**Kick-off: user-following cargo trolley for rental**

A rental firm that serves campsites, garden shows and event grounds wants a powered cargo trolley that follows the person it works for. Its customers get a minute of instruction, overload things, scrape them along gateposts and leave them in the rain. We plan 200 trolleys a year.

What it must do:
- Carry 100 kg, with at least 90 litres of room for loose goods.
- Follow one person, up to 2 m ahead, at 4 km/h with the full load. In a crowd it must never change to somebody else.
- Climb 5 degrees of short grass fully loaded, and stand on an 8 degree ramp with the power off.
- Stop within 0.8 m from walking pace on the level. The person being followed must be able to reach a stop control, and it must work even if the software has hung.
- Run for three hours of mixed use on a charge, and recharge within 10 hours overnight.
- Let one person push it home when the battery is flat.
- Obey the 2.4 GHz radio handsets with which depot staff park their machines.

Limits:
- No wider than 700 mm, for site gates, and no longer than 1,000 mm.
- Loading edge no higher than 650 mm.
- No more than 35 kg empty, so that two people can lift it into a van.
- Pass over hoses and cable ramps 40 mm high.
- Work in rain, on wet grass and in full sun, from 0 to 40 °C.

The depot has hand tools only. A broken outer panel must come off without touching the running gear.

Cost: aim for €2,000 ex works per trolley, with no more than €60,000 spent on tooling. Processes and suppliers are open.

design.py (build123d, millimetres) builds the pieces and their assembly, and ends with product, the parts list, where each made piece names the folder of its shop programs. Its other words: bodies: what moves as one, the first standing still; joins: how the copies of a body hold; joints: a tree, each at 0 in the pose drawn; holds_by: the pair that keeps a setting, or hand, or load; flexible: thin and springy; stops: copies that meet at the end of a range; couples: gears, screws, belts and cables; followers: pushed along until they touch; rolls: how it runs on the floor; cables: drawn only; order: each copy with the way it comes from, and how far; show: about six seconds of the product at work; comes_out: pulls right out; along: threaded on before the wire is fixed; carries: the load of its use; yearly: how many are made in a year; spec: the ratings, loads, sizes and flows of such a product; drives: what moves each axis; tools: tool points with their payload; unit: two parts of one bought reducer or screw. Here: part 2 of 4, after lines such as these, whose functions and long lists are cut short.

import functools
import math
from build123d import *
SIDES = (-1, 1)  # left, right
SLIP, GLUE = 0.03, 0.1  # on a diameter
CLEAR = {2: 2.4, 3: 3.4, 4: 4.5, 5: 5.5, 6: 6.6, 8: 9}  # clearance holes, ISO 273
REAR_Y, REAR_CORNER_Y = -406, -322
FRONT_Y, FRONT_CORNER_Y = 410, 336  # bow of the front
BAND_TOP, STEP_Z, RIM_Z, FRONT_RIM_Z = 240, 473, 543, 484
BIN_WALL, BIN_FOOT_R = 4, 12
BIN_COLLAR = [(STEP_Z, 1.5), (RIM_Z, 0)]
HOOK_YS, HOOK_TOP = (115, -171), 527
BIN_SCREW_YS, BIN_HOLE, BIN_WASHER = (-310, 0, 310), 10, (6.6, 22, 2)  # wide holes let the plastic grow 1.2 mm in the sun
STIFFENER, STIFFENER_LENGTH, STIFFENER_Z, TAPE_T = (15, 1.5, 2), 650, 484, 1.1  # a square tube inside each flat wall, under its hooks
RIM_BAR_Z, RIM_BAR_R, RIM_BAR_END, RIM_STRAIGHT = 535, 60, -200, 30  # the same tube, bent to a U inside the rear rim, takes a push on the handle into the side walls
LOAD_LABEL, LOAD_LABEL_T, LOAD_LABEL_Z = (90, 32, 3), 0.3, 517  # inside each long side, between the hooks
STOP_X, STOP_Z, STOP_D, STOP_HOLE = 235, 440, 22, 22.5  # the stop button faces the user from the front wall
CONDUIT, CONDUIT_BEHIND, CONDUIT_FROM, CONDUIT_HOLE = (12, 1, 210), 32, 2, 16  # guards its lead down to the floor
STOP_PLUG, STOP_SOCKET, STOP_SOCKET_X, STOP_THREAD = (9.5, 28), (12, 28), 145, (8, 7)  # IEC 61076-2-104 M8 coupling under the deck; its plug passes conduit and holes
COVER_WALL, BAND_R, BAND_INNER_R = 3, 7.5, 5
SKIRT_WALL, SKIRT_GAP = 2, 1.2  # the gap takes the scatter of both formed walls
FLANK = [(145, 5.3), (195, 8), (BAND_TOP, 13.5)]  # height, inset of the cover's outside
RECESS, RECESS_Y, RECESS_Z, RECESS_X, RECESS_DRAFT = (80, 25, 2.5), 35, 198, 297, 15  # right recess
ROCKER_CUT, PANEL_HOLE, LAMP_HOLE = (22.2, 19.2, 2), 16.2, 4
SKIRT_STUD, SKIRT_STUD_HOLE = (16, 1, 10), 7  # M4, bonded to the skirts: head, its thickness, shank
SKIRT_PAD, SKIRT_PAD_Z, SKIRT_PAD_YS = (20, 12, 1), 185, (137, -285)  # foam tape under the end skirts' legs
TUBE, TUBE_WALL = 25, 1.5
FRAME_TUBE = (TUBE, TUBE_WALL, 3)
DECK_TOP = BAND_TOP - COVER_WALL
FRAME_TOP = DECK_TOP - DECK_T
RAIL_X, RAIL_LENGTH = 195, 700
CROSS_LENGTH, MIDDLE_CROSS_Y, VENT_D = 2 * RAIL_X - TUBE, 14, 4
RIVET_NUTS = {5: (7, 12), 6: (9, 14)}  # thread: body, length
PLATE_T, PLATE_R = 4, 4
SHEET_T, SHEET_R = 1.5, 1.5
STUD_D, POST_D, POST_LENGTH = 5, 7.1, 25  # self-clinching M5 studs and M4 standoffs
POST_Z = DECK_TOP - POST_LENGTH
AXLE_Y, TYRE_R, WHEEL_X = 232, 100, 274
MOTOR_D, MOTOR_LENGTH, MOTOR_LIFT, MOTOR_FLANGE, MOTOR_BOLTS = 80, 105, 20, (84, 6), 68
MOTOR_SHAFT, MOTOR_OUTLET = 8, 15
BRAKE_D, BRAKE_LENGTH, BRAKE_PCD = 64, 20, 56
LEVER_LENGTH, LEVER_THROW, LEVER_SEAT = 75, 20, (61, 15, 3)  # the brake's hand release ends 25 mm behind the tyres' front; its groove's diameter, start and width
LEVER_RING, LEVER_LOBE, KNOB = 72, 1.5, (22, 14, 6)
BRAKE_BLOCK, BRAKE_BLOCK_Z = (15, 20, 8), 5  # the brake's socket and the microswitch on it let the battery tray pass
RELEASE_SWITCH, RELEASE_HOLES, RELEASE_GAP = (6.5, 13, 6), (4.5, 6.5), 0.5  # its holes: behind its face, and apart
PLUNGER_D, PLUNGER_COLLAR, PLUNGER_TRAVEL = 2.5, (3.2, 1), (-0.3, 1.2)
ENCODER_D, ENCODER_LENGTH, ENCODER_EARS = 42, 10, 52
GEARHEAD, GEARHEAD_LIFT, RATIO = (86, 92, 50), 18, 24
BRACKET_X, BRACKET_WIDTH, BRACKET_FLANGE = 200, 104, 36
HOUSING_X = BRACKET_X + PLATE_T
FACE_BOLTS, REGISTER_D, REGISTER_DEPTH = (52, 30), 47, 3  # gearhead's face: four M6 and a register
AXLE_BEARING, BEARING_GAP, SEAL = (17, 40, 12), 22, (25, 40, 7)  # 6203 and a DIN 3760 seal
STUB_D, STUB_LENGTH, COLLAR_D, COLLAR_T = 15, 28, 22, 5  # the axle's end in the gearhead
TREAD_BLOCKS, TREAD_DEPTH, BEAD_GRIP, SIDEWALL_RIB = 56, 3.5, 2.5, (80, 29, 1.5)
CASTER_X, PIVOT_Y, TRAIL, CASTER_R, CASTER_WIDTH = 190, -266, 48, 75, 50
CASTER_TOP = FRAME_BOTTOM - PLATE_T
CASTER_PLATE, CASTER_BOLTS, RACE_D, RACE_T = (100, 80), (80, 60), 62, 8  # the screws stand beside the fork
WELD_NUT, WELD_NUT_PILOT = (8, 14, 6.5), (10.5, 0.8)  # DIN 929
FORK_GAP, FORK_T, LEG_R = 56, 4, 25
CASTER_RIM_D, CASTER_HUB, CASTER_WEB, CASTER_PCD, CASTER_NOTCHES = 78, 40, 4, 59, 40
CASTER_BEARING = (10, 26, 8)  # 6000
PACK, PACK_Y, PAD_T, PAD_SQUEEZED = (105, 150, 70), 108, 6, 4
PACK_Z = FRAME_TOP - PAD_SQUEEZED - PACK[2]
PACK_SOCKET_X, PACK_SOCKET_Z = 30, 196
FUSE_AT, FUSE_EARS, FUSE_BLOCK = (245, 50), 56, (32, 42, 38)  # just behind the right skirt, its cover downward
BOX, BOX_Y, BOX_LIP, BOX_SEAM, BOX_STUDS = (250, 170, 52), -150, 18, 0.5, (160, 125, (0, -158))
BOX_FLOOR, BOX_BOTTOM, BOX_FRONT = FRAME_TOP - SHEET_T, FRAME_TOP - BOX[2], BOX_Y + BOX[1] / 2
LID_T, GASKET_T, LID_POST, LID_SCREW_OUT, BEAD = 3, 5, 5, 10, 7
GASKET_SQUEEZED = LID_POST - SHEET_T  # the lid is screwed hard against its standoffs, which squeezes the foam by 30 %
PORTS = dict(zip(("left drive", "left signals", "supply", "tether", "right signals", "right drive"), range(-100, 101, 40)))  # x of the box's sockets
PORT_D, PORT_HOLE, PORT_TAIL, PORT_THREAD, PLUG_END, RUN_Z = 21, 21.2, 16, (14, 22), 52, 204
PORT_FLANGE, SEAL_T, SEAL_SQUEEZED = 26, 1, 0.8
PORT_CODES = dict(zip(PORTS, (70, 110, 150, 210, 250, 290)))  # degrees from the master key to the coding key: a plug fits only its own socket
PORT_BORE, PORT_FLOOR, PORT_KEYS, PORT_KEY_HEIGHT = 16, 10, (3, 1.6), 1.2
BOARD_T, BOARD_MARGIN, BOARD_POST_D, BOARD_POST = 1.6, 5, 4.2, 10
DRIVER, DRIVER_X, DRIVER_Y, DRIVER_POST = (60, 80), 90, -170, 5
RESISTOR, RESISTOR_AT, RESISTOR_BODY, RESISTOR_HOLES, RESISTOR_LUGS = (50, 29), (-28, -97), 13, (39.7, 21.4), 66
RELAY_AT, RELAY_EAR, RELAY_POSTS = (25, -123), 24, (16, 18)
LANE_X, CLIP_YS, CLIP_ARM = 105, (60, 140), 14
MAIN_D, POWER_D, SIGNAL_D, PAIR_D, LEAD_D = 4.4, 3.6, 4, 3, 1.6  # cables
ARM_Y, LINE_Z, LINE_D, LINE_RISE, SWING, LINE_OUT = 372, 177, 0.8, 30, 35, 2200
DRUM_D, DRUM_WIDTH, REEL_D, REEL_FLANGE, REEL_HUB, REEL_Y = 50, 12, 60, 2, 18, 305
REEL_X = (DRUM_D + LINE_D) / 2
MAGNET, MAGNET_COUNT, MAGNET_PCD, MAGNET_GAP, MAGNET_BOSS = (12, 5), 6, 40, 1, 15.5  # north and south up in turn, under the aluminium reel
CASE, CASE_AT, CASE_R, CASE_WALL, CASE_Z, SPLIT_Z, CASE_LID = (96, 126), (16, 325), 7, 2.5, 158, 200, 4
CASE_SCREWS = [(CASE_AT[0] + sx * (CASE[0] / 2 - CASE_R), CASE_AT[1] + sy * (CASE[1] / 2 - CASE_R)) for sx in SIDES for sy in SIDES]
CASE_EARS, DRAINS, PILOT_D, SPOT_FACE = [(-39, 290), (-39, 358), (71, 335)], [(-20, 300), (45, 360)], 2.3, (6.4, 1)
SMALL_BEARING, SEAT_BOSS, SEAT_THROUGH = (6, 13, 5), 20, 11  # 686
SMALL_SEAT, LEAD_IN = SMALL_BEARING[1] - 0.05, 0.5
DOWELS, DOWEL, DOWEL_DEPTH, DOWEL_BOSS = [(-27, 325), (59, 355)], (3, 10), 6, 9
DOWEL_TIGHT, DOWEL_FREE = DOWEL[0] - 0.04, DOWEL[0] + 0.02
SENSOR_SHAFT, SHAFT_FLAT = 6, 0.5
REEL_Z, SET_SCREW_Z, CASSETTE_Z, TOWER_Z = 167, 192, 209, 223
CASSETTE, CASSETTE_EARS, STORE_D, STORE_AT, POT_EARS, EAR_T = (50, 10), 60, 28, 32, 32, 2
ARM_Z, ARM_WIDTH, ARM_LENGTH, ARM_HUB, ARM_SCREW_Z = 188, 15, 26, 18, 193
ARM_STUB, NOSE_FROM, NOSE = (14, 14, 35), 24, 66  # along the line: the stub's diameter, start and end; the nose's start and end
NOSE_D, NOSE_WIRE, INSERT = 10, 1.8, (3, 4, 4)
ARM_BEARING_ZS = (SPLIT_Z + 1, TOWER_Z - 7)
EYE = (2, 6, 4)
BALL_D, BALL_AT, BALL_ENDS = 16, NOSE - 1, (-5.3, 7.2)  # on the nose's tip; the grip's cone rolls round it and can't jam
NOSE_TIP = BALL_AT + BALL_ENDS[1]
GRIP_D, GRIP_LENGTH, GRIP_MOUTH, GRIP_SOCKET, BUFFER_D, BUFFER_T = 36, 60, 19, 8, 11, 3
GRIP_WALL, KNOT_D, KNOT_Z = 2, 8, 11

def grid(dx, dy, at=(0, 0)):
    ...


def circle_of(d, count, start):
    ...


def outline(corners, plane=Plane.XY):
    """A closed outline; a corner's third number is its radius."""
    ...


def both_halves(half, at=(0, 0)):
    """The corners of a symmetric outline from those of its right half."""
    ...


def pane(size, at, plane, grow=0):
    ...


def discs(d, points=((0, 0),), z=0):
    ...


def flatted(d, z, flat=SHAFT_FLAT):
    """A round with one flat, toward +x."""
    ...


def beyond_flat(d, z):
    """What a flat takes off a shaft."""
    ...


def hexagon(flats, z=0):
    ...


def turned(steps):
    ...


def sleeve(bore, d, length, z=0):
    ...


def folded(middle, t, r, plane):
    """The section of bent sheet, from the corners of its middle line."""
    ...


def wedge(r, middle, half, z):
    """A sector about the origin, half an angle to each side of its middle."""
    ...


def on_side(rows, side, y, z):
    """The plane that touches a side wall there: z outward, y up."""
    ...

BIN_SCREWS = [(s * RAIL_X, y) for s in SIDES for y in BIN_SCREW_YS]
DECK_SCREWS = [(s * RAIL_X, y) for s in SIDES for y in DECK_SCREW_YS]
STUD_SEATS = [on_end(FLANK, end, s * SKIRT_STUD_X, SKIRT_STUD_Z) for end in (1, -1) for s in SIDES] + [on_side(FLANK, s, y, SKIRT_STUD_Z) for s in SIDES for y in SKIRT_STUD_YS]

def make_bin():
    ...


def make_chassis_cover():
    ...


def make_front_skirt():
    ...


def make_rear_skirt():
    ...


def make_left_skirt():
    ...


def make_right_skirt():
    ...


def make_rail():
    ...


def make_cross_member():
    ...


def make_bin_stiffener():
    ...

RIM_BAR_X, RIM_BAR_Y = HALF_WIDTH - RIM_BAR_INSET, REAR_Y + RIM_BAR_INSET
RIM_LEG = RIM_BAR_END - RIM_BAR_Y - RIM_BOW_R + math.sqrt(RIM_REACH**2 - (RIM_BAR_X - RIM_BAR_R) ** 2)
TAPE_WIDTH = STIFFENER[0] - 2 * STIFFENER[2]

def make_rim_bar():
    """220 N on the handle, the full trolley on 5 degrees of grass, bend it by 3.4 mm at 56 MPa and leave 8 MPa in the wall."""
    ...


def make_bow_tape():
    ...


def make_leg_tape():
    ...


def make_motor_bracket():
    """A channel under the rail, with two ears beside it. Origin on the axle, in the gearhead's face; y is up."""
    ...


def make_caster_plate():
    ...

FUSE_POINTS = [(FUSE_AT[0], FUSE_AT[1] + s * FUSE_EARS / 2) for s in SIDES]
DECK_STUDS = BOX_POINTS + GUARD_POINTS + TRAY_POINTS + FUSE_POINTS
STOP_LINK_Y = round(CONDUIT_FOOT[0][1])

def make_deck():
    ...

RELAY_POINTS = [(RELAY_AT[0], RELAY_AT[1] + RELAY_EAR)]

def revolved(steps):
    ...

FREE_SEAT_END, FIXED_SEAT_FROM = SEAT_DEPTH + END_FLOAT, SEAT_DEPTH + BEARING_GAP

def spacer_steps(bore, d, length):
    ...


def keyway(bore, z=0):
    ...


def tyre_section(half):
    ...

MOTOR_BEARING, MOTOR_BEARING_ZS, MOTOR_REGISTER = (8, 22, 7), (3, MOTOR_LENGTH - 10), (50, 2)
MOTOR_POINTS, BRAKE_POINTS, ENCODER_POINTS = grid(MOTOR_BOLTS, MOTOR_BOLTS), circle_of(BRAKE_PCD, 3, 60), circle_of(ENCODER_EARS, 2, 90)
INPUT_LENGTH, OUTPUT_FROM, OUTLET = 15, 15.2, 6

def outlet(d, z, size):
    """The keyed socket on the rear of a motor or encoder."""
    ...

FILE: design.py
def make_motor_stator():
    """Can with end shields and magnets. Origin in its tail face."""
    end, (square, flange), (_, seat, width) = MOTOR_LENGTH, MOTOR_FLANGE, MOTOR_BEARING
    tail, head = MOTOR_BEARING_ZS
    with BuildPart() as part:
        extrude(pane((square, square, 6), (0, 0), Plane.XY.offset(end)), -flange)
        revolve(turned([(0, 0), (MOTOR_D, 0, 2), (MOTOR_D, end), (MOTOR_REGISTER[0], end), (MOTOR_REGISTER[0], end + MOTOR_REGISTER[1], 0.5), (0, end + MOTOR_REGISTER[1])]), Axis.Z)
        extrude(outlet(MOTOR_D, MOTOR_OUTLET, (10, 14)), OUTLET + 2)
        room = [(14, 0), (14, tail), (seat, tail), (seat, tail + width), (74, tail + width), (74, 28), (62, 28), (62, head - 8), (74, head - 8), (74, head), (seat, head), (seat, head + width), (14, head + width), (14, end + 3)]
        revolve(turned([(0, 0), *room, (0, end + 3)]), Axis.Z, mode=Mode.SUBTRACT)
        extrude(discs(CLEAR[5], MOTOR_POINTS, end), -flange, mode=Mode.SUBTRACT)
        extrude(discs(3, BRAKE_POINTS), 8, mode=Mode.SUBTRACT)
    return part.part


def make_motor_rotor():
    """Shaft, commutator and armature."""
    tail, head, seat = 2 - BRAKE_LENGTH - ENCODER_LENGTH, MOTOR_LENGTH + INPUT_LENGTH - 1, MOTOR_BEARING_ZS[1]
    with BuildPart() as part:
        revolve(turned([(0, tail), (MOTOR_SHAFT, tail, 0.4), (MOTOR_SHAFT, 10), (11, 10), (11, 12), (22, 12), (22, 23), (48, 23), (52, 30), (60, 30), (60, seat - 10), (52, seat - 10), (48, seat - 3), (11, seat - 3), (11, seat),
                        (MOTOR_SHAFT, seat), (MOTOR_SHAFT, head, 0.4), (0, head)]), Axis.Z)
        extrude(beyond_flat(MOTOR_SHAFT, 0), tail, mode=Mode.SUBTRACT)
        extrude(beyond_flat(MOTOR_SHAFT, MOTOR_LENGTH), INPUT_LENGTH, mode=Mode.SUBTRACT)
    return part.part


def make_motor_bearing():
    bore, d, width = MOTOR_BEARING
    return revolved(sleeve(bore + SLIP, d, width))


def make_gearhead_case():
    """Origin on the output, in the motor's face; y is up."""
    width, height, length = GEARHEAD
    with BuildPart() as part:
        extrude(pane((width, height, 6), (0, GEARHEAD_LIFT), Plane.XY), length)
        extrude(discs(MOTOR_REGISTER[0], [(0, MOTOR_LIFT)]), MOTOR_REGISTER[1] + 0.5, mode=Mode.SUBTRACT)
        extrude(discs(18.1, [(0, MOTOR_LIFT)]), INPUT_LENGTH + 0.1, mode=Mode.SUBTRACT)
        floor = length - REGISTER_DEPTH
        revolve(turned([(0, OUTPUT_FROM - 0.1), (25.1, OUTPUT_FROM - 0.1), (25.1, 21.9), (45, 21.9), (45, 36.1), (25.1, 36.1), (25.1, floor), (REGISTER_D, floor), (REGISTER_D, length), (0, length)]), Axis.Z, mode=Mode.SUBTRACT)
        extrude(discs(5, grid(MOTOR_BOLTS, MOTOR_BOLTS, (0, MOTOR_LIFT))), 14, mode=Mode.SUBTRACT)
        extrude(discs(6, grid(*FACE_BOLTS), length), -17, mode=Mode.SUBTRACT)
    return part.part


def make_gearhead_input():
    with BuildPart() as part:
        revolve(turned([(0, 3), (18, 3), (18, INPUT_LENGTH), (0, INPUT_LENGTH)]), Axis.Z)
        extrude(flatted(MOTOR_SHAFT + SLIP, 0), INPUT_LENGTH, mode=Mode.SUBTRACT)
    return part.part


def make_gearhead_output():
    """Hollow output shaft with the last wheel: 15 H7 and a DIN 6885 keyway."""
    end = GEARHEAD[2] - REGISTER_DEPTH
    with BuildPart() as part:
        revolve(turned([(STUB_D, OUTPUT_FROM), (25, OUTPUT_FROM), (25, 22), (44, 22), (44, 36), (25, 36), (25, end), (STUB_D, end, 0.5)]), Axis.Z)
        extrude(keyway(STUB_D), end, mode=Mode.SUBTRACT)
    return part.part


LEVER_KEY = 5  # half the angle of the lug that stops the lever
LEVER_Z = LEVER_SEAT[1] + LEVER_SEAT[2] / 2
BRAKE_SOCKET, BLOCK_TOP = BRAKE_D / 2 - 2 + BRAKE_BLOCK[0], BRAKE_BLOCK_Z + BRAKE_BLOCK[2]
LOBE_TIP = LEVER_RING / 2 + LEVER_LOBE
RELEASE_POINTS = [(LOBE_TIP + RELEASE_GAP + RELEASE_HOLES[0], s * RELEASE_HOLES[1] / 2) for s in SIDES]
COLLAR_AT = RELEASE_GAP + 1 + PLUNGER_TRAVEL[1]  # from the plunger's tip


def make_brake_coil():
    """Magnet, sprung armature and back plate, with the lever's groove. Origin in the face away from the motor."""
    d, z, width = LEVER_SEAT
    with BuildPart() as part:
        revolve(turned([(12, 0), (BRAKE_D, 0, 1), (BRAKE_D, BRAKE_LENGTH), (18, BRAKE_LENGTH), (18, 17), (47, 17), (47, 13), (18, 13), (18, 8), (12, 8)]), Axis.Z)
        extrude(discs(BRAKE_D + 2, z=z) - discs(d, z=z) - wedge(BRAKE_D, 0, LEVER_KEY, z), width, mode=Mode.SUBTRACT)
        with Locations((BRAKE_SOCKET, 0, BRAKE_BLOCK_Z)):
            Box(*BRAKE_BLOCK, align=(Align.MAX, Align.CENTER, Align.MIN))
        extrude(discs(CLEAR[3], BRAKE_POINTS), BRAKE_LENGTH, mode=Mode.SUBTRACT)
        extrude(discs(3, ENCODER_POINTS), 7, mode=Mode.SUBTRACT)
        extrude(discs(2, RELEASE_POINTS, BLOCK_TOP), -6, mode=Mode.SUBTRACT)
    return part.part


def make_brake_lever():
    """Pressed down, its cam ring draws the armature off the disc and stays past centre, so that the trolley can be pushed; what strikes
    it from below puts the brake on. Its lobe holds the release switch closed only while the brake is on. It is turned over for the left side."""
    d, _, width = LEVER_SEAT
    root = LEVER_RING / 2 - 2
    with BuildPart() as part:
        with BuildSketch():
            Circle(LEVER_RING / 2)
            Polygon((root, -9), (LOBE_TIP, -2), (LOBE_TIP, 2), (root, 9), rotation=-LEVER_THROW / 2, align=None)
            Rectangle(LEVER_LENGTH - 10, 10, align=(Align.MAX, Align.CENTER))
            Circle(d / 2 + 0.05, mode=Mode.SUBTRACT)
        extrude(amount=width / 2 - 0.05, both=True)
        extrude(discs(BRAKE_D + 0.4) & wedge(BRAKE_D, 0, LEVER_KEY + LEVER_THROW / 2, 0), width, both=True, mode=Mode.SUBTRACT)
        extrude(pane(KNOB, (KNOB[0] / 2 - LEVER_LENGTH, 0), Plane.XY), 5, both=True)
    return part.part


def make_release_switch():
    """Origin as the brake's. It closes once its plunger is 0.5 mm in; the lever's lobe presses it 1.2."""
    (collar, thick), (back, out) = PLUNGER_COLLAR, PLUNGER_TRAVEL
    with BuildPart() as part:
        with Locations((LOBE_TIP + RELEASE_GAP, 0, BLOCK_TOP)):
            Box(*RELEASE_SWITCH, align=(Align.MIN, Align.CENTER, Align.MIN))
        for d, start, end in ((PLUNGER_D, 0, COLLAR_AT), (collar, COLLAR_AT - out, COLLAR_AT + thick - back)):
            with BuildSketch(Plane.YZ.offset(LOBE_TIP + start)):
                with Locations((0, LEVER_Z)):
                    Circle(d / 2 + SLIP)
            extrude(amount=end - start, mode=Mode.SUBTRACT)
        extrude(discs(CLEAR[2], RELEASE_POINTS), BRAKE_LENGTH, mode=Mode.SUBTRACT)
    return part.part


def make_release_plunger():
    """Origin in its round tip."""
    collar, thick = PLUNGER_COLLAR
    with BuildPart() as part:
        revolve(outline([(0, 0), (PLUNGER_D / 2, 0, 1), (PLUNGER_D / 2, COLLAR_AT), (collar / 2, COLLAR_AT), (collar / 2, COLLAR_AT + thick), (0, COLLAR_AT + thick)], Plane.XZ), Axis.Z)
    return part.part


def make_brake_disc():
    with BuildPart() as part:
        revolve(turned([(0, 9), (16, 9), (16, 13.1), (45, 13.1), (45, 16.9), (16, 16.9), (16, 19), (0, 19)]), Axis.Z)
        extrude(flatted(MOTOR_SHAFT + SLIP, 0), BRAKE_LENGTH, mode=Mode.SUBTRACT)
    return part.part


def make_motor_encoder():
    """Origin in the face that lies on the brake."""
    with BuildPart() as part:
        with BuildSketch():
            SlotCenterToCenter(ENCODER_EARS, 8, rotation=90)
        extrude(amount=-EAR_T)
        revolve(turned([(0, 0), (ENCODER_D, 0), (ENCODER_D, -ENCODER_LENGTH, 1.5), (0, -ENCODER_LENGTH)]), Axis.Z)
        extrude(outlet(ENCODER_D, -ENCODER_LENGTH / 2, (12, 6)), OUTLET + 2)
        revolve(turned([(0, 0), (12, 0), (12, -1.9), (20.2, -1.9), (20.2, -7.1), (12, -7.1), (12, -8.5), (0, -8.5)]), Axis.Z, mode=Mode.SUBTRACT)
        extrude(discs(CLEAR[3], ENCODER_POINTS), -EAR_T, mode=Mode.SUBTRACT)
    return part.part


def flatted_ring(shaft, d, z, length):
    with BuildPart() as part:
        extrude(discs(d, z=z), length)
        extrude(flatted(shaft + SLIP, z), length, mode=Mode.SUBTRACT)
    return part.part


def make_encoder_magnet():
    return flatted_ring(MOTOR_SHAFT, 20, -7, 5)


# ---------------------------------------------------------------- caster, bought complete with its wheel
CROWN_Z = -PLATE_T - 2 * RACE_T
CASTER_RIM_BOLTS = circle_of(CASTER_PCD, 4, 45)
FORK_SPACER, WHEEL_SPACER = (10.3, 15, (FORK_GAP - CASTER_HUB) / 2), (10.3, 15, CASTER_HUB - 2 * CASTER_BEARING[2])


def make_caster_top():
    """Top plate, upper race and king pin. Origin on the pivot, in the mounting face."""
    race = -PLATE_T - RACE_T
    with BuildPart() as part:
        extrude(pane((*CASTER_PLATE, 8), (0, 0), Plane.XY), -PLATE_T)
        revolve(turned([(0, 0), (RACE_D, 0), (RACE_D, race, 2), (16, race), (16, CROWN_Z - FORK_T - 0.1), (34, CROWN_Z - FORK_T - 0.1), (30, CROWN_Z - FORK_T - 5), (0, CROWN_Z - FORK_T - 5)]), Axis.Z)
        extrude(discs(CLEAR[8], grid(*CASTER_BOLTS)), -PLATE_T, mode=Mode.SUBTRACT)
    return part.part


def make_caster_fork():
    axle, half = (-TRAIL, CASTER_R - CASTER_TOP), (FORK_GAP + FORK_T) / 2
    rake = math.degrees(math.atan2(axle[1] - CROWN_Z, axle[0]))
    legs = both_halves([(half, axle[1] - 2 * LEG_R), (half, CROWN_Z - FORK_T / 2)])
    with BuildPart() as part:
        extrude(folded(legs, FORK_T, FORK_T, Plane.XZ), 2 * TRAIL, both=True)
        with BuildSketch(Plane.YZ):
            with Locations((0, CROWN_Z)):
                SlotCenterToCenter(2 * math.dist(axle, (0, CROWN_Z)), 2 * LEG_R, rotation=rake)
            with Locations(axle):
                Circle(5.1, mode=Mode.SUBTRACT)
        extrude(amount=FORK_GAP, both=True, mode=Mode.INTERSECT)
        revolve(turned([(0, CROWN_Z), (RACE_D - 14, CROWN_Z), (RACE_D, CROWN_Z + 4), (RACE_D, CROWN_Z + RACE_T, 1), (0, CROWN_Z + RACE_T)]), Axis.Z)
        extrude(discs(16.1), CROWN_Z - FORK_T, mode=Mode.SUBTRACT)
    return part.part


def make_caster_rim_half():
    hub, seat, bead = CASTER_HUB / 2, CASTER_BEARING[1] - 0.08, 18
    with BuildPart() as part:
        revolve(turned([(22, 0), (CASTER_RIM_D, 0), (CASTER_RIM_D, bead), (CASTER_RIM_D + 12, bead), (CASTER_RIM_D + 12, bead + 3, 1), (CASTER_RIM_D - 5, bead + 3, 1.5), (CASTER_RIM_D - 6, CASTER_WEB),
                        (34, CASTER_WEB), (33, hub), (seat, hub, 0.5), (seat, hub - CASTER_BEARING[2]), (22, hub - CASTER_BEARING[2])]), Axis.Z)
        extrude(discs(CLEAR[5], CASTER_RIM_BOLTS), CASTER_WEB, mode=Mode.SUBTRACT)
    return part.part


def make_caster_tyre():
    """Ribbed tread with notched shoulders."""
    bead, half = 18, CASTER_WIDTH / 2
    with BuildPart() as part:
        revolve(tyre_section([((CASTER_RIM_D - BEAD_GRIP) / 2, bead), (CASTER_RIM_D / 2 + 6.5, bead), (CASTER_RIM_D / 2 + 8, 22), (58, half + 1, 18), (CASTER_R - 3, 20, 9), (CASTER_R, 7, 20)]), Axis.Z)
        for z, depth in ((-11, 3), (-3.5, 2), (3.5, 2), (11, 3)):
            revolve(turned(sleeve(2 * (CASTER_R - depth), 2 * CASTER_R + 2, 1.6, z - 0.8)), Axis.Z, mode=Mode.SUBTRACT)
        for side in SIDES:
            corners = [(CASTER_R - 3.5, side * 14), (CASTER_R - 11, side * half), (CASTER_R, side * half), (CASTER_R, side * 14)]
            notch = extrude(outline(corners, Plane.XZ), 1.2, both=True, mode=Mode.PRIVATE)
            with PolarLocations(0, CASTER_NOTCHES):
                add(notch, mode=Mode.SUBTRACT)
    return part.part


def make_fork_spacer():
    return revolved(spacer_steps(*FORK_SPACER))


def make_wheel_spacer():
    return revolved(spacer_steps(*WHEEL_SPACER))


# ---------------------------------------------------------------- tether module
REEL_AT, PIVOT = (REEL_X, REEL_Y), (0, ARM_Y)
CASSETTE_POINTS = [(REEL_X, REEL_Y + s * CASSETTE_EARS / 2) for s in SIDES]
POT_POINTS = [(s * POT_EARS / 2, ARM_Y) for s in SIDES]
MAGNET_POINTS = [(REEL_X + x, REEL_Y + y) for x, y in circle_of(MAGNET_PCD, MAGNET_COUNT, 30)]
MAGNET_Z = LINE_Z - DRUM_WIDTH / 2 - REEL_FLANGE - MAGNET_GAP - MAGNET[1]
LINE_WAY = (0, math.cos(math.radians(LINE_RISE)), math.sin(math.radians(LINE_RISE)))


def along_line(distance):
    """Across the arm's nose, a distance out from the fixed eye."""
    return Plane(Vector(LINE_WAY) * distance, x_dir=(1, 0, 0), z_dir=LINE_WAY)


def lead_in(at, z, way):
    """The chamfer at the mouth of a bearing seat that opens upward (1) or downward (-1)."""
    with BuildPart() as room:
        with Locations(Plane((*at, z), z_dir=(0, 0, -way))):
            Cone(SMALL_SEAT / 2 + LEAD_IN, SMALL_SEAT / 2 - LEAD_IN, 2 * LEAD_IN, align=(Align.CENTER, Align.CENTER, Align.MIN))
    return room.part


def make_sensor_base():
    """A tub with the reel's lower seat, the cups of its magnets and the fixed eye; the flanks of its front notch stop the arm."""
    height, floor = SPLIT_Z - CASE_Z, CASE_Z + CASE_WALL
    swing = math.radians(SWING)
    flank_line = [(t * math.sin(swing) + ARM_WIDTH / 2 * math.cos(swing), t * math.cos(swing) - ARM_WIDTH / 2 * math.sin(swing)) for t in (12, 30)]
    with BuildPart() as part:
        extrude(pane((*CASE, CASE_R), CASE_AT, Plane.XY.offset(CASE_Z)), height)
        extrude(pane((*CASE, CASE_R), CASE_AT, Plane.XY.offset(floor), -CASE_WALL), height, mode=Mode.SUBTRACT)
        extrude(discs(2 * CASE_R - 4, CASE_SCREWS, CASE_Z), height)
        extrude(discs(PILOT_D, CASE_SCREWS, SPLIT_Z), -10, mode=Mode.SUBTRACT)
        extrude(discs(DOWEL_BOSS, DOWELS, CASE_Z), height)
        extrude(discs(DOWEL_TIGHT, DOWELS, SPLIT_Z), -DOWEL_DEPTH - 2, mode=Mode.SUBTRACT)
        extrude(outline(both_halves(flank_line, PIVOT), Plane.XY.offset(LINE_Z)), height, dir=(0, 0, 1), mode=Mode.SUBTRACT)
        extrude(discs(SEAT_BOSS, [REEL_AT], CASE_Z), REEL_Z - CASE_Z)
        extrude(discs(SMALL_SEAT, [REEL_AT], REEL_Z), -SMALL_BEARING[2], mode=Mode.SUBTRACT)
        add(lead_in(REEL_AT, REEL_Z, 1), mode=Mode.SUBTRACT)
        extrude(discs(SEAT_THROUGH, [REEL_AT], floor), REEL_Z - floor, mode=Mode.SUBTRACT)
        extrude(discs(MAGNET_BOSS, MAGNET_POINTS, CASE_Z), REEL_Z - CASE_Z)
        extrude(discs(MAGNET[0] + 3 * GLUE, MAGNET_POINTS, MAGNET_Z), MAGNET[1], mode=Mode.SUBTRACT)
        extrude(pane((ARM_WIDTH, 2 * EYE[2], 1), (0, ARM_Y - EYE[2]), Plane.XY.offset(floor)), LINE_Z + EYE[1] - floor)
        with BuildSketch(Plane.XZ.offset(2 * EYE[2] - ARM_Y)):
            with Locations((0, LINE_Z)):
                Circle(EYE[1] / 2 - 1)
        extrude(amount=-2 * EYE[2], mode=Mode.SUBTRACT)
        with BuildSketch(Plane.XZ.offset(-ARM_Y)):
            with Locations((0, LINE_Z)):
                Circle((EYE[1] + GLUE) / 2)
        extrude(amount=EYE[2], mode=Mode.SUBTRACT)
        extrude(discs(4, DRAINS, CASE_Z), CASE_WALL, mode=Mode.SUBTRACT)
    return part.part


def make_sensor_lid():
    """Carries the reel's upper seat, the arm's bearing tower, and three ears that hang it under the deck. Two dowels set it on the base."""
    seat, width = SMALL_SEAT, SMALL_BEARING[2]
    with BuildPart() as part:
        extrude(pane((*CASE, CASE_R), CASE_AT, Plane.XY.offset(SPLIT_Z)), CASE_LID)
        with BuildSketch(Plane.XY.offset(SPLIT_Z)):
            for x, y in CASE_EARS:
                with Locations((x + math.copysign(4, CASE_AT[0] - x), y)):
                    SlotCenterToCenter(8, 11)
        extrude(amount=POST_Z - SPLIT_Z)
        for d, points, top in ((SEAT_BOSS, [REEL_AT], CASSETTE_Z), (8, CASSETTE_POINTS, CASSETTE_Z), (SEAT_BOSS, [PIVOT], TOWER_Z), (8, POT_POINTS, TOWER_Z)):
            extrude(discs(d, points, SPLIT_Z), top - SPLIT_Z)
        for d, points in ((SEAT_THROUGH, [REEL_AT, PIVOT]), (CLEAR[4], CASE_EARS), (CLEAR[3], CASE_SCREWS), (PILOT_D, CASSETTE_POINTS), (DOWEL_FREE, DOWELS)):
            extrude(discs(d, points, SPLIT_Z), TOWER_Z - SPLIT_Z, mode=Mode.SUBTRACT)
        extrude(discs(PILOT_D, POT_POINTS, TOWER_Z), -10, mode=Mode.SUBTRACT)
        extrude(discs(SPOT_FACE[0], CASE_SCREWS, SPLIT_Z + CASE_LID), -SPOT_FACE[1], mode=Mode.SUBTRACT)
        extrude(discs(seat, [REEL_AT], SPLIT_Z), width, mode=Mode.SUBTRACT)
        extrude(discs(seat, [PIVOT], ARM_BEARING_ZS[0] + width), -2 * width, mode=Mode.SUBTRACT)
        extrude(discs(seat, [PIVOT], ARM_BEARING_ZS[1]), 2 * width, mode=Mode.SUBTRACT)
        for mouth in ((REEL_AT, SPLIT_Z, -1), (PIVOT, SPLIT_Z, -1), (PIVOT, TOWER_Z, 1)):
            add(lead_in(*mouth), mode=Mode.SUBTRACT)
    return part.part


DRUM_Z, REEL_TOP, RING_D = LINE_Z - DRUM_WIDTH / 2 - REEL_Z, SPLIT_Z - REEL_Z - 0.6, 8.2
REEL_FOOT = [(SENSOR_SHAFT, 0), (RING_D, 0), (RING_D + 4, DRUM_Z - REEL_FLANGE), (REEL_D, DRUM_Z - REEL_FLANGE, 0.5)]
REEL_DRUM = [(REEL_D, DRUM_Z), (DRUM_D, DRUM_Z), (DRUM_D, DRUM_Z + DRUM_WIDTH), (REEL_D, DRUM_Z + DRUM_WIDTH)]
REEL_NECK = [(REEL_D, DRUM_Z + DRUM_WIDTH + REEL_FLANGE, 0.5), (REEL_HUB, DRUM_Z + DRUM_WIDTH + REEL_FLANGE), (REEL_HUB, REEL_TOP - 2), (RING_D + 4, REEL_TOP - 2), (RING_D, REEL_TOP), (SENSOR_SHAFT, REEL_TOP)]
ANCHOR_D, ANCHOR_R = 1.5, DRUM_D / 2 + 2  # the line is knotted through the upper flange


def make_reel():
    """Its eddy currents over the magnets drag the line by 0.8 N for each m/s and not at all at rest: a grip that is let go comes home at 2.4 m/s at most."""
    with BuildPart() as part:
        revolve(turned(REEL_FOOT + REEL_DRUM + REEL_NECK), Axis.Z)
        extrude(discs(ANCHOR_D, [(ANCHOR_R, 0)], DRUM_Z + DRUM_WIDTH), REEL_FLANGE, mode=Mode.SUBTRACT)
        with BuildSketch(Plane.YZ):
            with Locations((0, SET_SCREW_Z - REEL_Z)):
                Circle(1.5)
        extrude(amount=REEL_HUB, mode=Mode.SUBTRACT)
    return part.part


def make_reel_magnet():
    d, height = MAGNET
    return revolved([(0, 0), (d, 0, 0.2), (d, height, 0.2), (0, height)])


SHAFT_D, SHAFT_TOP = SENSOR_SHAFT - 0.02, 229
REEL_SHAFT_Z = REEL_Z - SMALL_BEARING[2]
REEL_SHAFT = [(0, 0), (SHAFT_D, 0, 0.4), (SHAFT_D, SHAFT_TOP - REEL_SHAFT_Z, 0.4), (0, SHAFT_TOP - REEL_SHAFT_Z)]
REEL_FLATS = [(SET_SCREW_Z - 4 - REEL_SHAFT_Z, 8), (CASSETTE_Z - 1 - REEL_SHAFT_Z, SHAFT_TOP - CASSETTE_Z + 1)]  # from, length
ARM_SHAFT_Z, CLIP_GROOVE = ARM_Z - 2.5, (5, 0.8)
ARM_COLLAR_Z = ARM_BEARING_ZS[1] + SMALL_BEARING[2] - ARM_SHAFT_Z
GROOVE_Z = ARM_Z - ARM_SHAFT_Z - CLIP_GROOVE[1]
ARM_SHAFT_LOW = [(0, 0), (SHAFT_D, 0, 0.4), (SHAFT_D, GROOVE_Z), (CLIP_GROOVE[0], GROOVE_Z), (CLIP_GROOVE[0], GROOVE_Z + CLIP_GROOVE[1]), (SHAFT_D, GROOVE_Z + CLIP_GROOVE[1]), (SHAFT_D, ARM_COLLAR_Z), (8, ARM_COLLAR_Z)]
ARM_SHAFT_HIGH = [(8, ARM_COLLAR_Z + 1.5), (SHAFT_D, ARM_COLLAR_Z + 1.5), (SHAFT_D, SHAFT_TOP - ARM_SHAFT_Z, 0.4), (0, SHAFT_TOP - ARM_SHAFT_Z)]
ARM_FLATS = [(0, ARM_BEARING_ZS[0] - ARM_SHAFT_Z), (TOWER_Z - ARM_SHAFT_Z, SHAFT_TOP - TOWER_Z)]


def flatted_shaft(steps, flats):
    with BuildPart() as part:
        revolve(turned(steps), Axis.Z)
        for z, length in flats:
            extrude(beyond_flat(SENSOR_SHAFT, z), length, mode=Mode.SUBTRACT)
    return part.part


def make_reel_shaft():
    return flatted_shaft(REEL_SHAFT, REEL_FLATS)


def make_arm_shaft():
    return flatted_shaft(ARM_SHAFT_LOW + ARM_SHAFT_HIGH, ARM_FLATS)


def make_direction_arm():
    """Origin in the fixed eye, under the pivot; the stub points up toward the user's hand."""
    low, high = ARM_Z - LINE_Z, ARM_BEARING_ZS[0] - LINE_Z - 0.4
    stub, start, end = ARM_STUB
    with BuildPart() as part:
        with BuildSketch(Plane.XY.offset(low)):
            Circle(ARM_HUB / 2)
            RectangleRounded(ARM_WIDTH, ARM_LENGTH, 1, align=(Align.CENTER, Align.MIN))
        extrude(amount=high - low - 3)
        with Locations((0, 0, high - 3)):
            Cone(ARM_WIDTH / 2 - 2, RING_D / 2, 3, align=(Align.CENTER, Align.CENTER, Align.MIN))
        with BuildSketch(along_line(start)):
            Circle(stub / 2)
        extrude(amount=end - start)
        for d, floor in ((EYE[0] + 1, 0), (NOSE_D + 3 * GLUE, NOSE_FROM)):
            with BuildSketch(along_line(floor)):
                Circle(d / 2)
            extrude(amount=end, mode=Mode.SUBTRACT)
        extrude(flatted(SENSOR_SHAFT + 0.25, low), high - low, mode=Mode.SUBTRACT)
        with BuildSketch(Plane.YZ):
            with Locations((0, ARM_SCREW_Z - LINE_Z)):
                Circle(INSERT[1] / 2)
        extrude(amount=ARM_HUB, mode=Mode.SUBTRACT)
    return part.part


def make_arm_nose():
    """A close-wound spring: its initial tension holds the docked grip straight, and a knock folds it aside."""
    return revolved(sleeve(NOSE_D - 2 * NOSE_WIRE, NOSE_D, NOSE - NOSE_FROM))


def make_nose_ball():
    """Origin in its centre; it caps the spring and holds the last eye."""
    rear, front = BALL_ENDS
    with BuildPart() as part:
        Sphere(BALL_D / 2)
        extrude(discs(2 * BALL_D, z=rear), front - rear, mode=Mode.INTERSECT)
        extrude(discs(NOSE_D + 3 * GLUE, z=NOSE - BALL_AT), -BALL_D, mode=Mode.SUBTRACT)
        extrude(discs(EYE[1] + GLUE, z=front), -EYE[2], mode=Mode.SUBTRACT)
        extrude(discs(EYE[0] + 1), front, mode=Mode.SUBTRACT)
    return part.part


GRIP_WAIST, GRIP_ENDS, GRIP_ROOM = 36, [(22, 0), (16, GRIP_LENGTH)], [(25, KNOT_Z), (14, GRIP_LENGTH - GRIP_WALL)]  # diameter, height


def egg(d, ends):
    """Half section of two arcs that meet at the grip's waist."""
    with BuildSketch(Plane.XZ) as sketch:
        with BuildLine():
            low, high = (TangentArc((d / 2, GRIP_WAIST), (end / 2, z), tangent=(0, way)) for way, (end, z) in zip(SIDES, ends))
            Polyline(low @ 1, (0, ends[0][1]), (0, ends[1][1]), high @ 1)
        make_face()
    return sketch.sketch


def make_grip():
    """A hollow egg of 15 g; the line is knotted inside it, through the hole in its tip."""
    pocket = BUFFER_D + GLUE
    with BuildPart() as part:
        revolve(egg(GRIP_D, GRIP_ENDS), Axis.Z)
        revolve(egg(GRIP_D - 2 * GRIP_WALL, GRIP_ROOM), Axis.Z, mode=Mode.SUBTRACT)
        revolve(turned([(0, 0), (GRIP_MOUTH, 0), (pocket, (GRIP_MOUTH - pocket) / 2), (pocket, GRIP_SOCKET), (0, GRIP_SOCKET)]), Axis.Z, mode=Mode.SUBTRACT)
        extrude(discs(KNOT_D, z=GRIP_WAIST), GRIP_LENGTH, mode=Mode.SUBTRACT)
        extrude(discs(EYE[0]), GRIP_WAIST, mode=Mode.SUBTRACT)
    return part.part


def make_grip_buffer():
    return revolved(sleeve(4, BUFFER_D, BUFFER_T))


def make_line_eye():
    bore, d, length = EYE
    return revolved([(bore, 0, 0.8), (d, 0, 0.3), (d, length, 0.3), (bore, length, 0.8)])


def make_wound_line():
    return revolved(sleeve(DRUM_D, DRUM_D + 2 * LINE_D, 14 * LINE_D, -7 * LINE_D))


def eared_can(d, height, ears, turn, rotor):
    """The case of a hollow-shaft unit: a can with two ears, and room for its rotor."""
    with BuildPart() as part:
        with BuildSketch():
            SlotCenterToCenter(ears, 8, rotation=turn)
        extrude(amount=EAR_T)
        revolve(turned([(0, 0), (d, 0), (d, height, 0.8), (0, height)]), Axis.Z)
        revolve(turned([(0, 0), (9, 0), (9, 0.9), (rotor + 0.1, 0.9), (rotor + 0.1, height - 0.9), (9, height - 0.9), (9, height), (0, height)]), Axis.Z, mode=Mode.SUBTRACT)
        extrude(discs(CLEAR[3], circle_of(ears, 2, turn)), EAR_T, mode=Mode.SUBTRACT)
    return part.part


REEL_ENCODER, POT = (30, 9), (24, 7)
REEL_ENCODER_Z = CASSETTE_Z + CASSETTE[1]


def make_spring_cassette():
    """A constant-torque strip runs from a storage drum onto the arbor's drum. The screws pass two lugs outside its chamber."""
    d, height = CASSETTE
    with BuildPart() as part:
        add(eared_can(d, height, CASSETTE_EARS, 90, 12))
        with BuildSketch():
            SlotCenterToCenter(CASSETTE_EARS, 8, rotation=90)
            with Locations((-STORE_AT / 2, 0)):
                SlotCenterToCenter(STORE_AT, STORE_D)
            Circle(d / 2 - 1, mode=Mode.SUBTRACT)
        extrude(amount=height)
        extrude(discs(CLEAR[3], circle_of(CASSETTE_EARS, 2, 90)), height, mode=Mode.SUBTRACT)
    return part.part


def make_spring_arbor():
    return flatted_ring(SENSOR_SHAFT, 12, 1, CASSETTE[1] - 2)


def make_reel_encoder():
    with BuildPart() as part:
        add(eared_can(*REEL_ENCODER, CASSETTE_EARS, 90, 18))
        extrude(outlet(REEL_ENCODER[0], REEL_ENCODER[1] / 2, (12, 6)), OUTLET + 2)
    return part.part


def make_reel_encoder_rotor():
    return flatted_ring(SENSOR_SHAFT, 18, 1, REEL_ENCODER[1] - 2)


def make_angle_sensor():
    with BuildPart() as part:
        add(eared_can(*POT, POT_EARS, 0, 14))
        extrude(pane((9, 5, 1), (0, POT[1] / 2), Plane.XZ.offset(POT[0] / 2 - 2)), OUTLET + 2)
    return part.part


def make_angle_sensor_rotor():
    return flatted_ring(SENSOR_SHAFT, 14, 1, POT[1] - 2)


# ---------------------------------------------------------------- electric parts, bought
def make_battery_pack():
    with BuildPart() as part:
        Box(*PACK, align=(Align.CENTER, Align.CENTER, Align.MIN))
        fillet(part.edges(), 3)
        extrude(pane((16, 8, 2), (PACK_SOCKET_X, PACK_SOCKET_Z - PACK_Z), Plane.XZ.offset(PACK[1] / 2)), OUTLET)
    return part.part


POST_DROP, RESISTOR_DROP = BOX_FLOOR - RUN_Z + 3, RESISTOR_BODY / 2 + 1

def make_fuse_block():
    """Origin in its mounting face; it hangs along -z, with a snap cover below and its keyed socket toward -x."""
    width, length, height = FUSE_BLOCK
    with BuildPart() as part:
        with BuildSketch():
            SlotCenterToCenter(FUSE_EARS, 12, rotation=90)
        extrude(amount=-EAR_T)
        extrude(pane((width, length, 3), (0, 0), Plane.XY), -height)
        extrude(pane((width, length, 3), (0, 0), Plane.XY.offset(-height), -2), -8)
        extrude(pane((30, 9, 2), (0, RUN_Z - FRAME_TOP), Plane.YZ.offset(-width / 2)), -OUTLET)
        extrude(discs(CLEAR[5], circle_of(FUSE_EARS, 2, 90)), -EAR_T, mode=Mode.SUBTRACT)
    return part.part


def make_power_relay():
    with BuildPart() as part:
        with BuildSketch():
            with Locations((0, RELAY_EAR / 2)):
                SlotCenterToCenter(RELAY_EAR, 14, rotation=90)
        extrude(amount=-EAR_T)
        extrude(pane((28, 28, 2), (0, 0), Plane.XY), -23)
        with BuildSketch():
            with Locations(*grid(*RELAY_POSTS)):
                Rectangle(6.3, 0.8)
        extrude(amount=-POST_DROP)
        extrude(discs(CLEAR[5], [(0, RELAY_EAR)]), -EAR_T, mode=Mode.SUBTRACT)
    return part.part


def make_braking_resistor():
    """Origin in its mounting face; it hangs along -z, with a lug at each end."""
    length, width = RESISTOR
    with BuildPart() as part:
        extrude(pane((length, width, 1), (0, 0), Plane.XY), -EAR_T)
        extrude(pane((RESISTOR_BODY, RESISTOR_BODY, 3), (0, -RESISTOR_DROP), Plane.YZ), length / 2, both=True)
        extrude(pane((4, 1, 0.3), (0, -RESISTOR_DROP), Plane.YZ), RESISTOR_LUGS / 2 + 2, both=True)
        extrude(discs(CLEAR[3], grid(*RESISTOR_HOLES)[::3]), -EAR_T, mode=Mode.SUBTRACT)
    return part.part


FITTING_DEPTH = 24


def make_main_switch():
    """Snap-in rocker. Origin in the panel's outer face."""
    width, height, radius = ROCKER_CUT
    with BuildPart() as part:
        extrude(pane((25, 22, 1), (0, 0), Plane.XY), 2)
        extrude(outline([(-9, 2), (9, 2), (9, 5.5), (0, 3.5), (-9, 3)], Plane.XZ), 8, both=True)
        extrude(pane((width - 0.2, height - 0.2, radius), (0, 0), Plane.XY), 6 - FITTING_DEPTH)
        extrude(pane((10, 6, 1), (0, 0), Plane.XY), -FITTING_DEPTH)
        for side in SIDES:
            barb = [(side * (width / 2 - 1), -SKIRT_WALL - 0.05), (side * (width / 2 + 0.5), -SKIRT_WALL - 0.05), (side * (width / 2 - 1), -10)]
            extrude(outline(barb, Plane.XZ), 3, both=True)
    return part.part


def panel_fitting(head):
    """A 16 mm panel fitting with this head. Origin in the panel's outer face."""
    return revolved([(0, -FITTING_DEPTH), (12, -FITTING_DEPTH), (12, -14), (16, -14), (16, 0), *head])


def make_charging_socket():
    """Three female contacts, sunk in an insulating face."""
    with BuildPart() as part:
        add(panel_fitting([(19, 0), (19, 2, 0.5), (16, 2), (16, 4), (13, 4), (13, -5), (11.5, -5), (11.5, 3), (0, 3)]))
        extrude(discs(1.8, circle_of(6, 3, 90), -5), 8, mode=Mode.SUBTRACT)
    return part.part


def make_panel_lamp():
    return revolved([(0, -12), (LAMP_HOLE - GLUE, -12), (LAMP_HOLE - GLUE, 0), (5, 0), (5, 0.8), (3, 0.8), (3, 2, 0.8), (0, 2)])


def make_stop_button():
    """Mushroom head, sealed body, and a seat for the conduit underneath. Its moulded lead lies along the body to pass wall and nut. Origin in the wall's outer face."""
    tail = -CONDUIT_BEHIND - 10
    with BuildPart() as part:
        revolve(turned([(0, tail), (18, tail, 2), (18, -14), (STOP_D, -14), (STOP_D, 0), (30, 0), (30, 6, 1), (18, 6), (18, 13), (40, 13), (40, 22, 4), (0, 25)]), Axis.Z)
        with BuildSketch(Plane.XZ.offset(CONDUIT_FROM)):
            with Locations((0, -CONDUIT_BEHIND)):
                Circle((CONDUIT[0] + 2 * GLUE) / 2)
        extrude(amount=STOP_D, mode=Mode.SUBTRACT)
    return part.part


def make_stop_socket():
    """Origin in its mouth, which faces +x; a lug holds it under a standoff."""
    (d, length), (thread_d, depth), drop = STOP_SOCKET, STOP_THREAD, POST_Z - RUN_Z
    with BuildPart() as part:
        extrude(outline([(-CLIP_ARM - 6, drop), (3, drop), (3, 0), (-3, 0), (-3, drop - EAR_T), (-CLIP_ARM - 6, drop - EAR_T)], Plane.YZ.offset(-length / 2)), 5, both=True)
        with BuildSketch(Plane.YZ):
            Circle(d / 2)
        extrude(amount=-length)
        with BuildSketch(Plane.YZ):
            Circle(thread_d / 2)
        extrude(amount=-depth - 2, mode=Mode.SUBTRACT)
        extrude(discs(CLEAR[4], [(-length / 2, -CLIP_ARM)], drop), -EAR_T, mode=Mode.SUBTRACT)
    return part.part


def make_stop_plug():
    """Moulded onto the stop button's lead. Origin in its shoulder."""
    (d, length), (thread_d, depth) = STOP_PLUG, STOP_THREAD
    return revolved([(0, -depth), (thread_d, -depth, 0.6), (thread_d, 0), (d, 0, 0.3), (d, length - 8), (PAIR_D + 2, length), (0, length)])


def make_mode_button():
    return panel_fitting([(19, 0), (19, 2, 0.5), (13, 2), (13, 3.5, 0.5), (0, 3.5)])


def port_keys(name, z, play=0):
    """The wide master key and the narrow coding key of a port."""
    with BuildSketch(Plane.XY.offset(z)) as sketch:
        for width, angle in zip(PORT_KEYS, (0, PORT_CODES[name])):
            with PolarLocations(PORT_BORE / 2, 1, angle - 90):
                Rectangle(2 * PORT_KEY_HEIGHT + play, width + play)
    return sketch.sketch


def box_socket(name):
    """A coded panel socket with its flange and thread. Origin in the wall's outer face."""
    end = PORT_THREAD[1]
    with BuildPart() as part:
        revolve(turned([(0, -PORT_TAIL), (18, -PORT_TAIL), (18, -9), (PORT_D, -9), (PORT_D, SEAL_SQUEEZED), (PORT_FLANGE, SEAL_SQUEEZED), (PORT_FLANGE, 4, 0.5), (PORT_D, 4), (PORT_D, end, 0.5),
                        (PORT_BORE, end), (PORT_BORE, PORT_FLOOR), (0, PORT_FLOOR)]), Axis.Z)
        extrude(port_keys(name, PORT_FLOOR), end - PORT_FLOOR - 1)
    return part.part


def harness_plug(name):
    """Its coupling ring is turned by hand, beyond the box's lip, and is drawn in one with its body. Origin as the socket's."""
    (start, end), nose = PORT_THREAD, PORT_BORE - 0.2
    with BuildPart() as part:
        revolve(turned([(0, PORT_FLOOR + 0.2), (nose, PORT_FLOOR + 0.2, 0.5), (nose, end), (PORT_D, end), (PORT_D, start, 0.5), (26, start, 0.5), (26, 32, 1), (22, 32), (22, 42), (17, PLUG_END), (0, PLUG_END)]), Axis.Z)
        extrude(port_keys(name, PORT_FLOOR, 0.3), end - PORT_FLOOR, mode=Mode.SUBTRACT)
    return part.part


def make_cable_clip():
    """Nylon P-clip. Origin in its screw hole, on the standoff; the loop lies toward -x."""
    r = POST_Z - RUN_Z
    with BuildPart() as part:
        with BuildSketch(Plane.XZ):
            with Locations((-CLIP_ARM, -r)):
                Circle(r)
            with Locations((-CLIP_ARM, 0)):
                Rectangle(CLIP_ARM + 6, EAR_T, align=(Align.MIN, Align.MAX))
            with Locations((-CLIP_ARM, -r)):
                Circle(r - 1, mode=Mode.SUBTRACT)
        extrude(amount=5, both=True)
        extrude(discs(CLEAR[4]), -EAR_T, mode=Mode.SUBTRACT)
    return part.part


def tube_plug(size):
    side, wall, r = size
    inside = side - 2 * wall
    with BuildPart() as part:
        extrude(pane((side, side, r), (0, 0), Plane.XY), 3)
        extrude(pane((inside, inside, r - wall), (0, 0), Plane.XY), -12)
        extrude(pane((inside - 4, inside - 4, 1), (0, 0), Plane.XY), -12, mode=Mode.SUBTRACT)
    return part.part


def pad(size, thickness):
    with BuildPart() as part:
        extrude(pane(size, (0, 0), Plane.XY), thickness)
    return part.part


# ---------------------------------------------------------------- standard parts
CAP_HEADS = {2: (3.8, 1.5), 3: (5.5, 2.5), 4: (7, 3), 5: (8.5, 4), 6: (10, 5), 8: (13, 6)}  # ISO 4762: head, key
BUTTON_HEADS = {3: (5.7, 1.65, 2), 4: (7.6, 2.2, 2.5), 5: (9.5, 2.75, 3), 6: (10.5, 3.3, 4)}  # ISO 7380: head, height, key
LOCK_NUTS = {3: (5.5, 2.4, 4), 5: (8, 4.7, 6.2), 10: (16, 8.4, 11.4), 12: (18, 10.8, 14.4)}  # ISO 7040: flats, hexagon, height
INNER_RINGS = {AXLE_BEARING: 24.4, CASTER_BEARING: 15.1, SMALL_BEARING: RING_D}


def socket_screw(d, length, head, key):
    top = head[-1][1]
    with BuildPart() as part:
        revolve(turned([(0, -length), (d, -length, d / 10), (d, 0), *head, (0, top)]), Axis.Z)
        extrude(hexagon(key, top), -top / 2, mode=Mode.SUBTRACT)
    return part.part


def cap_screw(d, length):
    head, key = CAP_HEADS[d]
    return socket_screw(d, length, [(head, 0), (head, d, d / 12)], key)


def button_screw(d, length):
    head, height, key = BUTTON_HEADS[d]
    return socket_screw(d, length, [(head, 0), (head, 0.15 * height), (0.85 * head, 0.55 * height), (0.5 * head, height)], key)


def plain_nut(d, flats, height):
    with BuildPart() as part:
        extrude(hexagon(flats), height)
        extrude(discs(d), height, mode=Mode.SUBTRACT)
    return part.part


def lock_nut(d):
    flats, body, height = LOCK_NUTS[d]
    with BuildPart() as part:
        add(plain_nut(d, flats, body))
        revolve(turned([(d, body), (0.94 * flats, body), (0.8 * flats, height), (d, height)]), Axis.Z)
    return part.part


def make_weld_nut():
    d, height = WELD_NUT_PILOT
    with BuildPart() as part:
        add(plain_nut(*WELD_NUT))
        revolve(turned(sleeve(WELD_NUT[0], d - 0.1, height, -height)), Axis.Z)
    return part.part


def rivet_nut(d):
    body, length = RIVET_NUTS[d]
    return revolved([(d, 0), (body + 1, 0), (body, -0.5), (body, -length, 0.4), (d, -length)])


def inner_ring(size):
    return revolved(sleeve(size[0], INNER_RINGS[size], size[2]))


def outer_ring(size):
    """With balls and shields, which lie 0.3 below its faces."""
    inner, (_, d, width) = INNER_RINGS[size] + 0.1, size
    race = d - 0.45 * (d - inner)
    return revolved([(inner, 0.3), (race, 0.3), (race, 0), (d, 0), (d, width), (race, width), (race, width - 0.3), (inner, width - 0.3)])


def ball_row(play=0):
    with BuildPart() as part:
        with Locations((0, 0, CASTER_BEARING[2] / 2)):
            Torus(sum(CASTER_BEARING[:2]) / 4, 2.4 + play)
    return part.part


def make_caster_axle():
    with BuildPart() as part:
        extrude(hexagon(16), 6.4)
        revolve(turned([(0, 0), (20, 0), (20, 4.7), (15, 6.4), (0, 6.4)]), Axis.Z, mode=Mode.INTERSECT)
        revolve(turned([(0, -80), (10, -80, 1), (10, 0), (0, 0)]), Axis.Z)
    return part.part


def tapping_screw(length):
    return socket_screw(2.9, length, [(5.5, 0), (5.5, 1.4), (3.6, 2.4)], 2)


def make_dowel():
    d, length = DOWEL
    return revolved([(0, 0), (d, 0, 0.3), (d, length, 0.3), (0, length)])


def make_skirt_stud():
    """Origin under its head, which lies on the cover and sets the skirt's gap."""
    head, t, length = SKIRT_STUD
    return revolved([(0, -length), (4, -length, 0.5), (4, 0), (head, 0), (head, t), (0, t)])


def make_skirt_nut():
    with BuildPart() as part:
        add(plain_nut(4, 7, 4.5))
        revolve(turned(sleeve(4, 12, 1)), Axis.Z)
    return part.part


def make_set_screw():
    return revolved([(0, -6), (3, -6, 0.35), (3, 0), (0, 0)])


def clinch_stud(d, length):
    return revolved([(0, 0), (d, 0), (d, length, 0.12 * d), (0, length)])


def make_e_clip():
    with BuildPart() as part:
        with BuildSketch():
            Circle(5.5)
            Circle(CLIP_GROOVE[0] / 2, mode=Mode.SUBTRACT)
            with Locations((5.5, 0)):
                Rectangle(11, 4.1, mode=Mode.SUBTRACT)
        extrude(amount=0.7)
    return part.part


# ---------------------------------------------------------------- places
FLIP = Rot(0, 180, 0)
BOARD_Z, DRIVER_Z = FRAME_TOP - BOARD_POST, FRAME_TOP - DRIVER_POST
LID_Z = BOX_BOTTOM - GASKET_SQUEEZED - LID_T
GRIP_AT = NOSE_TIP + BUFFER_T - GRIP_SOCKET
CASTER_AXLE_Y = PIVOT_Y - TRAIL
STOP_LINK = Pos(STOP_SOCKET_X, STOP_LINK_Y, RUN_Z)


def on_axle(side, x, at=(0, 0)):
    """z outward along the drive axle, y up."""
    return Location(Plane((side * x, AXLE_Y, TYRE_R), x_dir=(0, side, 0), z_dir=(side, 0, 0))) * Pos(*at)


def on_motor(side, x, at=(0, 0)):
    """z outward along the motor, x to the rear."""
    return Location(Plane((side * x, AXLE_Y, TYRE_R + MOTOR_LIFT), x_dir=(0, -1, 0), z_dir=(side, 0, 0))) * Pos(*at)


def on_caster(side, way, out, at=(0, 0)):
    """z along a caster's axle, to the left (-1) or right (1), a distance out from the wheel's middle."""
    return Location(Plane((side * CASTER_X + way * out, CASTER_AXLE_Y, CASTER_R), x_dir=(0, way, 0), z_dir=(way, 0, 0))) * Pos(*at)


def on_panel(side, y, depth=0):
    return Location(Plane((side * (RECESS_X - depth), y, RECESS_Z), x_dir=(0, side, 0), z_dir=(side, 0, 0)))


def in_collar(side, depth):
    """On the inside of a side wall of the bin, a depth further in."""
    return Location(on_side(BIN_COLLAR, side, (FRONT_CORNER_Y + REAR_CORNER_Y) / 2, STIFFENER_Z).offset(-BIN_WALL - depth))


def on_line(distance):
    return Pos(0, ARM_Y, LINE_Z) * Location(along_line(distance))


def up(points, z):
    return [Pos(x, y, z) for x, y in points]


def down(points, z):
    return [Pos(x, y, z) * FLIP for x, y in points]


def forward(x, y, z):
    return Pos(x, y, z) * Rot(-90, 0, 0)


def at_port(name, depth=0):
    return forward(PORTS[name], BOX_FRONT - depth, RUN_Z)


def put(piece, places):
    return [place * piece for place in places]


if __name__ == "__main__":
    CASTER_POINTS = [p for s in SIDES for p in grid(*CASTER_BOLTS, (s * CASTER_X, PIVOT_Y))]
    AXLE_SEATS = [on_axle(s, HOUSING_X + z) for s in SIDES for z in (0, FIXED_SEAT_FROM)]
    CASTER_SEATS = [on_caster(s, way, WHEEL_SPACER[2] / 2) for s in SIDES for way in SIDES]
    SENSOR_SEATS = [Pos(*REEL_AT, z) for z in (REEL_SHAFT_Z, SPLIT_Z)] + [Pos(*PIVOT, z) for z in ARM_BEARING_ZS]
    BOX_HALF_TURNS = [Pos(0, BOX_Y, FRAME_TOP) * Rot(0, 0, turn) for turn in (0, 180)]
    STIFFENERS = [in_collar(s, TAPE_T + STIFFENER[0] / 2) for s in SIDES]
    assembly = Compound(children=[
        make_bin(),  # Bin-1
        make_chassis_cover(),  # Chassis cover-1
        make_front_skirt(),  # Front skirt-1
        make_rear_skirt(),  # Rear skirt-1
        make_left_skirt(),  # Left skirt-1
        make_right_skirt(),  # Right skirt-1
        *put(button_screw(6, 25), up(BIN_SCREWS, BAND_TOP + BIN_WALL + BIN_WASHER[2])),  # Bin screw
        *put(revolved(sleeve(*BIN_WASHER)), up(BIN_SCREWS, BAND_TOP + BIN_WALL)),  # Bin washer
        *put(make_bin_stiffener(), STIFFENERS),  # Bin stiffener
        *put(pad((STIFFENER_LENGTH, TAPE_WIDTH, 1), TAPE_T), [in_collar(s, TAPE_T) for s in SIDES]),  # Stiffener tape
        *put(tube_plug(STIFFENER), [place * Rot(0, 90 * s * end, 0) * Pos(0, 0, STIFFENER_LENGTH / 2) for end in SIDES for s, place in zip(SIDES, STIFFENERS)]),  # Stiffener plug
        Pos(0, 0, RIM_BAR_Z) * make_rim_bar(),  # Rim bar-1
        *put(tube_plug(STIFFENER), [forward(s * RIM_BAR_X, RIM_BAR_END, RIM_BAR_Z) for s in SIDES]),  # Stiffener plug
        make_bow_tape(),  # Bow tape-1
        *put(make_leg_tape(), [Pos(0, 2 * RIM_BAR_END - RIM_LEG) * Rot(0, 0, 180), Pos()]),  # Leg tape
        *put(pad(LOAD_LABEL, LOAD_LABEL_T), [Location(on_side(BIN_COLLAR, s, sum(HOOK_YS) / 2, LOAD_LABEL_Z).offset(-BIN_WALL - LOAD_LABEL_T - GLUE / 2)) for s in SIDES]),  # Load label
        *put(make_skirt_stud(), [Location(seat) for seat in STUD_SEATS]),  # Skirt stud
        *put(make_skirt_nut(), [Location(seat.offset(-COVER_WALL)) * FLIP for seat in STUD_SEATS]),  # Skirt nut
        *put(pad(SKIRT_PAD, SKIRT_GAP), [Location(on_side(FLANK, s, y, SKIRT_PAD_Z)) for y in SKIRT_PAD_YS for s in SIDES]),  # Skirt pad
        *put(make_rail(), [Pos(s * RAIL_X, 0, FRAME_TOP - TUBE / 2) for s in SIDES]),  # Rail
        *put(make_cross_member(), [Pos(0, y, FRAME_TOP - TUBE / 2) for y in (AXLE_Y, MIDDLE_CROSS_Y, PIVOT_Y)]),  # Cross member
        *put(make_motor_bracket(), [on_axle(s, BRACKET_X) for s in SIDES]),  # Motor bracket
        *put(make_caster_plate(), [Pos(s * CASTER_X, PIVOT_Y, CASTER_TOP) for s in SIDES]),  # Caster plate
        *put(tube_plug(FRAME_TUBE), [Pos(s * RAIL_X, end * RAIL_LENGTH / 2, FRAME_TOP - TUBE / 2) * Rot(-90 * end, 0, 0) for end in SIDES for s in SIDES]),  # Tube plug
        *put(rivet_nut(6), up(BIN_SCREWS, FRAME_TOP)),  # Bin rivet nut
        *put(rivet_nut(5), up(DECK_SCREWS, FRAME_TOP)),  # Deck rivet nut
        Pos(0, 0, FRAME_TOP) * make_deck(),  # Deck-1
        *put(button_screw(5, 12), up(DECK_SCREWS, DECK_TOP)),  # Deck screw
        *put(clinch_stud(STUD_D, 12), down(DECK_STUDS, DECK_TOP) + down(RELAY_POINTS, FRAME_TOP)),  # Stud
        *put(lock_nut(5), down(DECK_STUDS[:-2], FRAME_TOP - SHEET_T) + down(FUSE_POINTS, FRAME_TOP - EAR_T) + down(RELAY_POINTS, BOX_FLOOR - EAR_T)),  # Stud nut
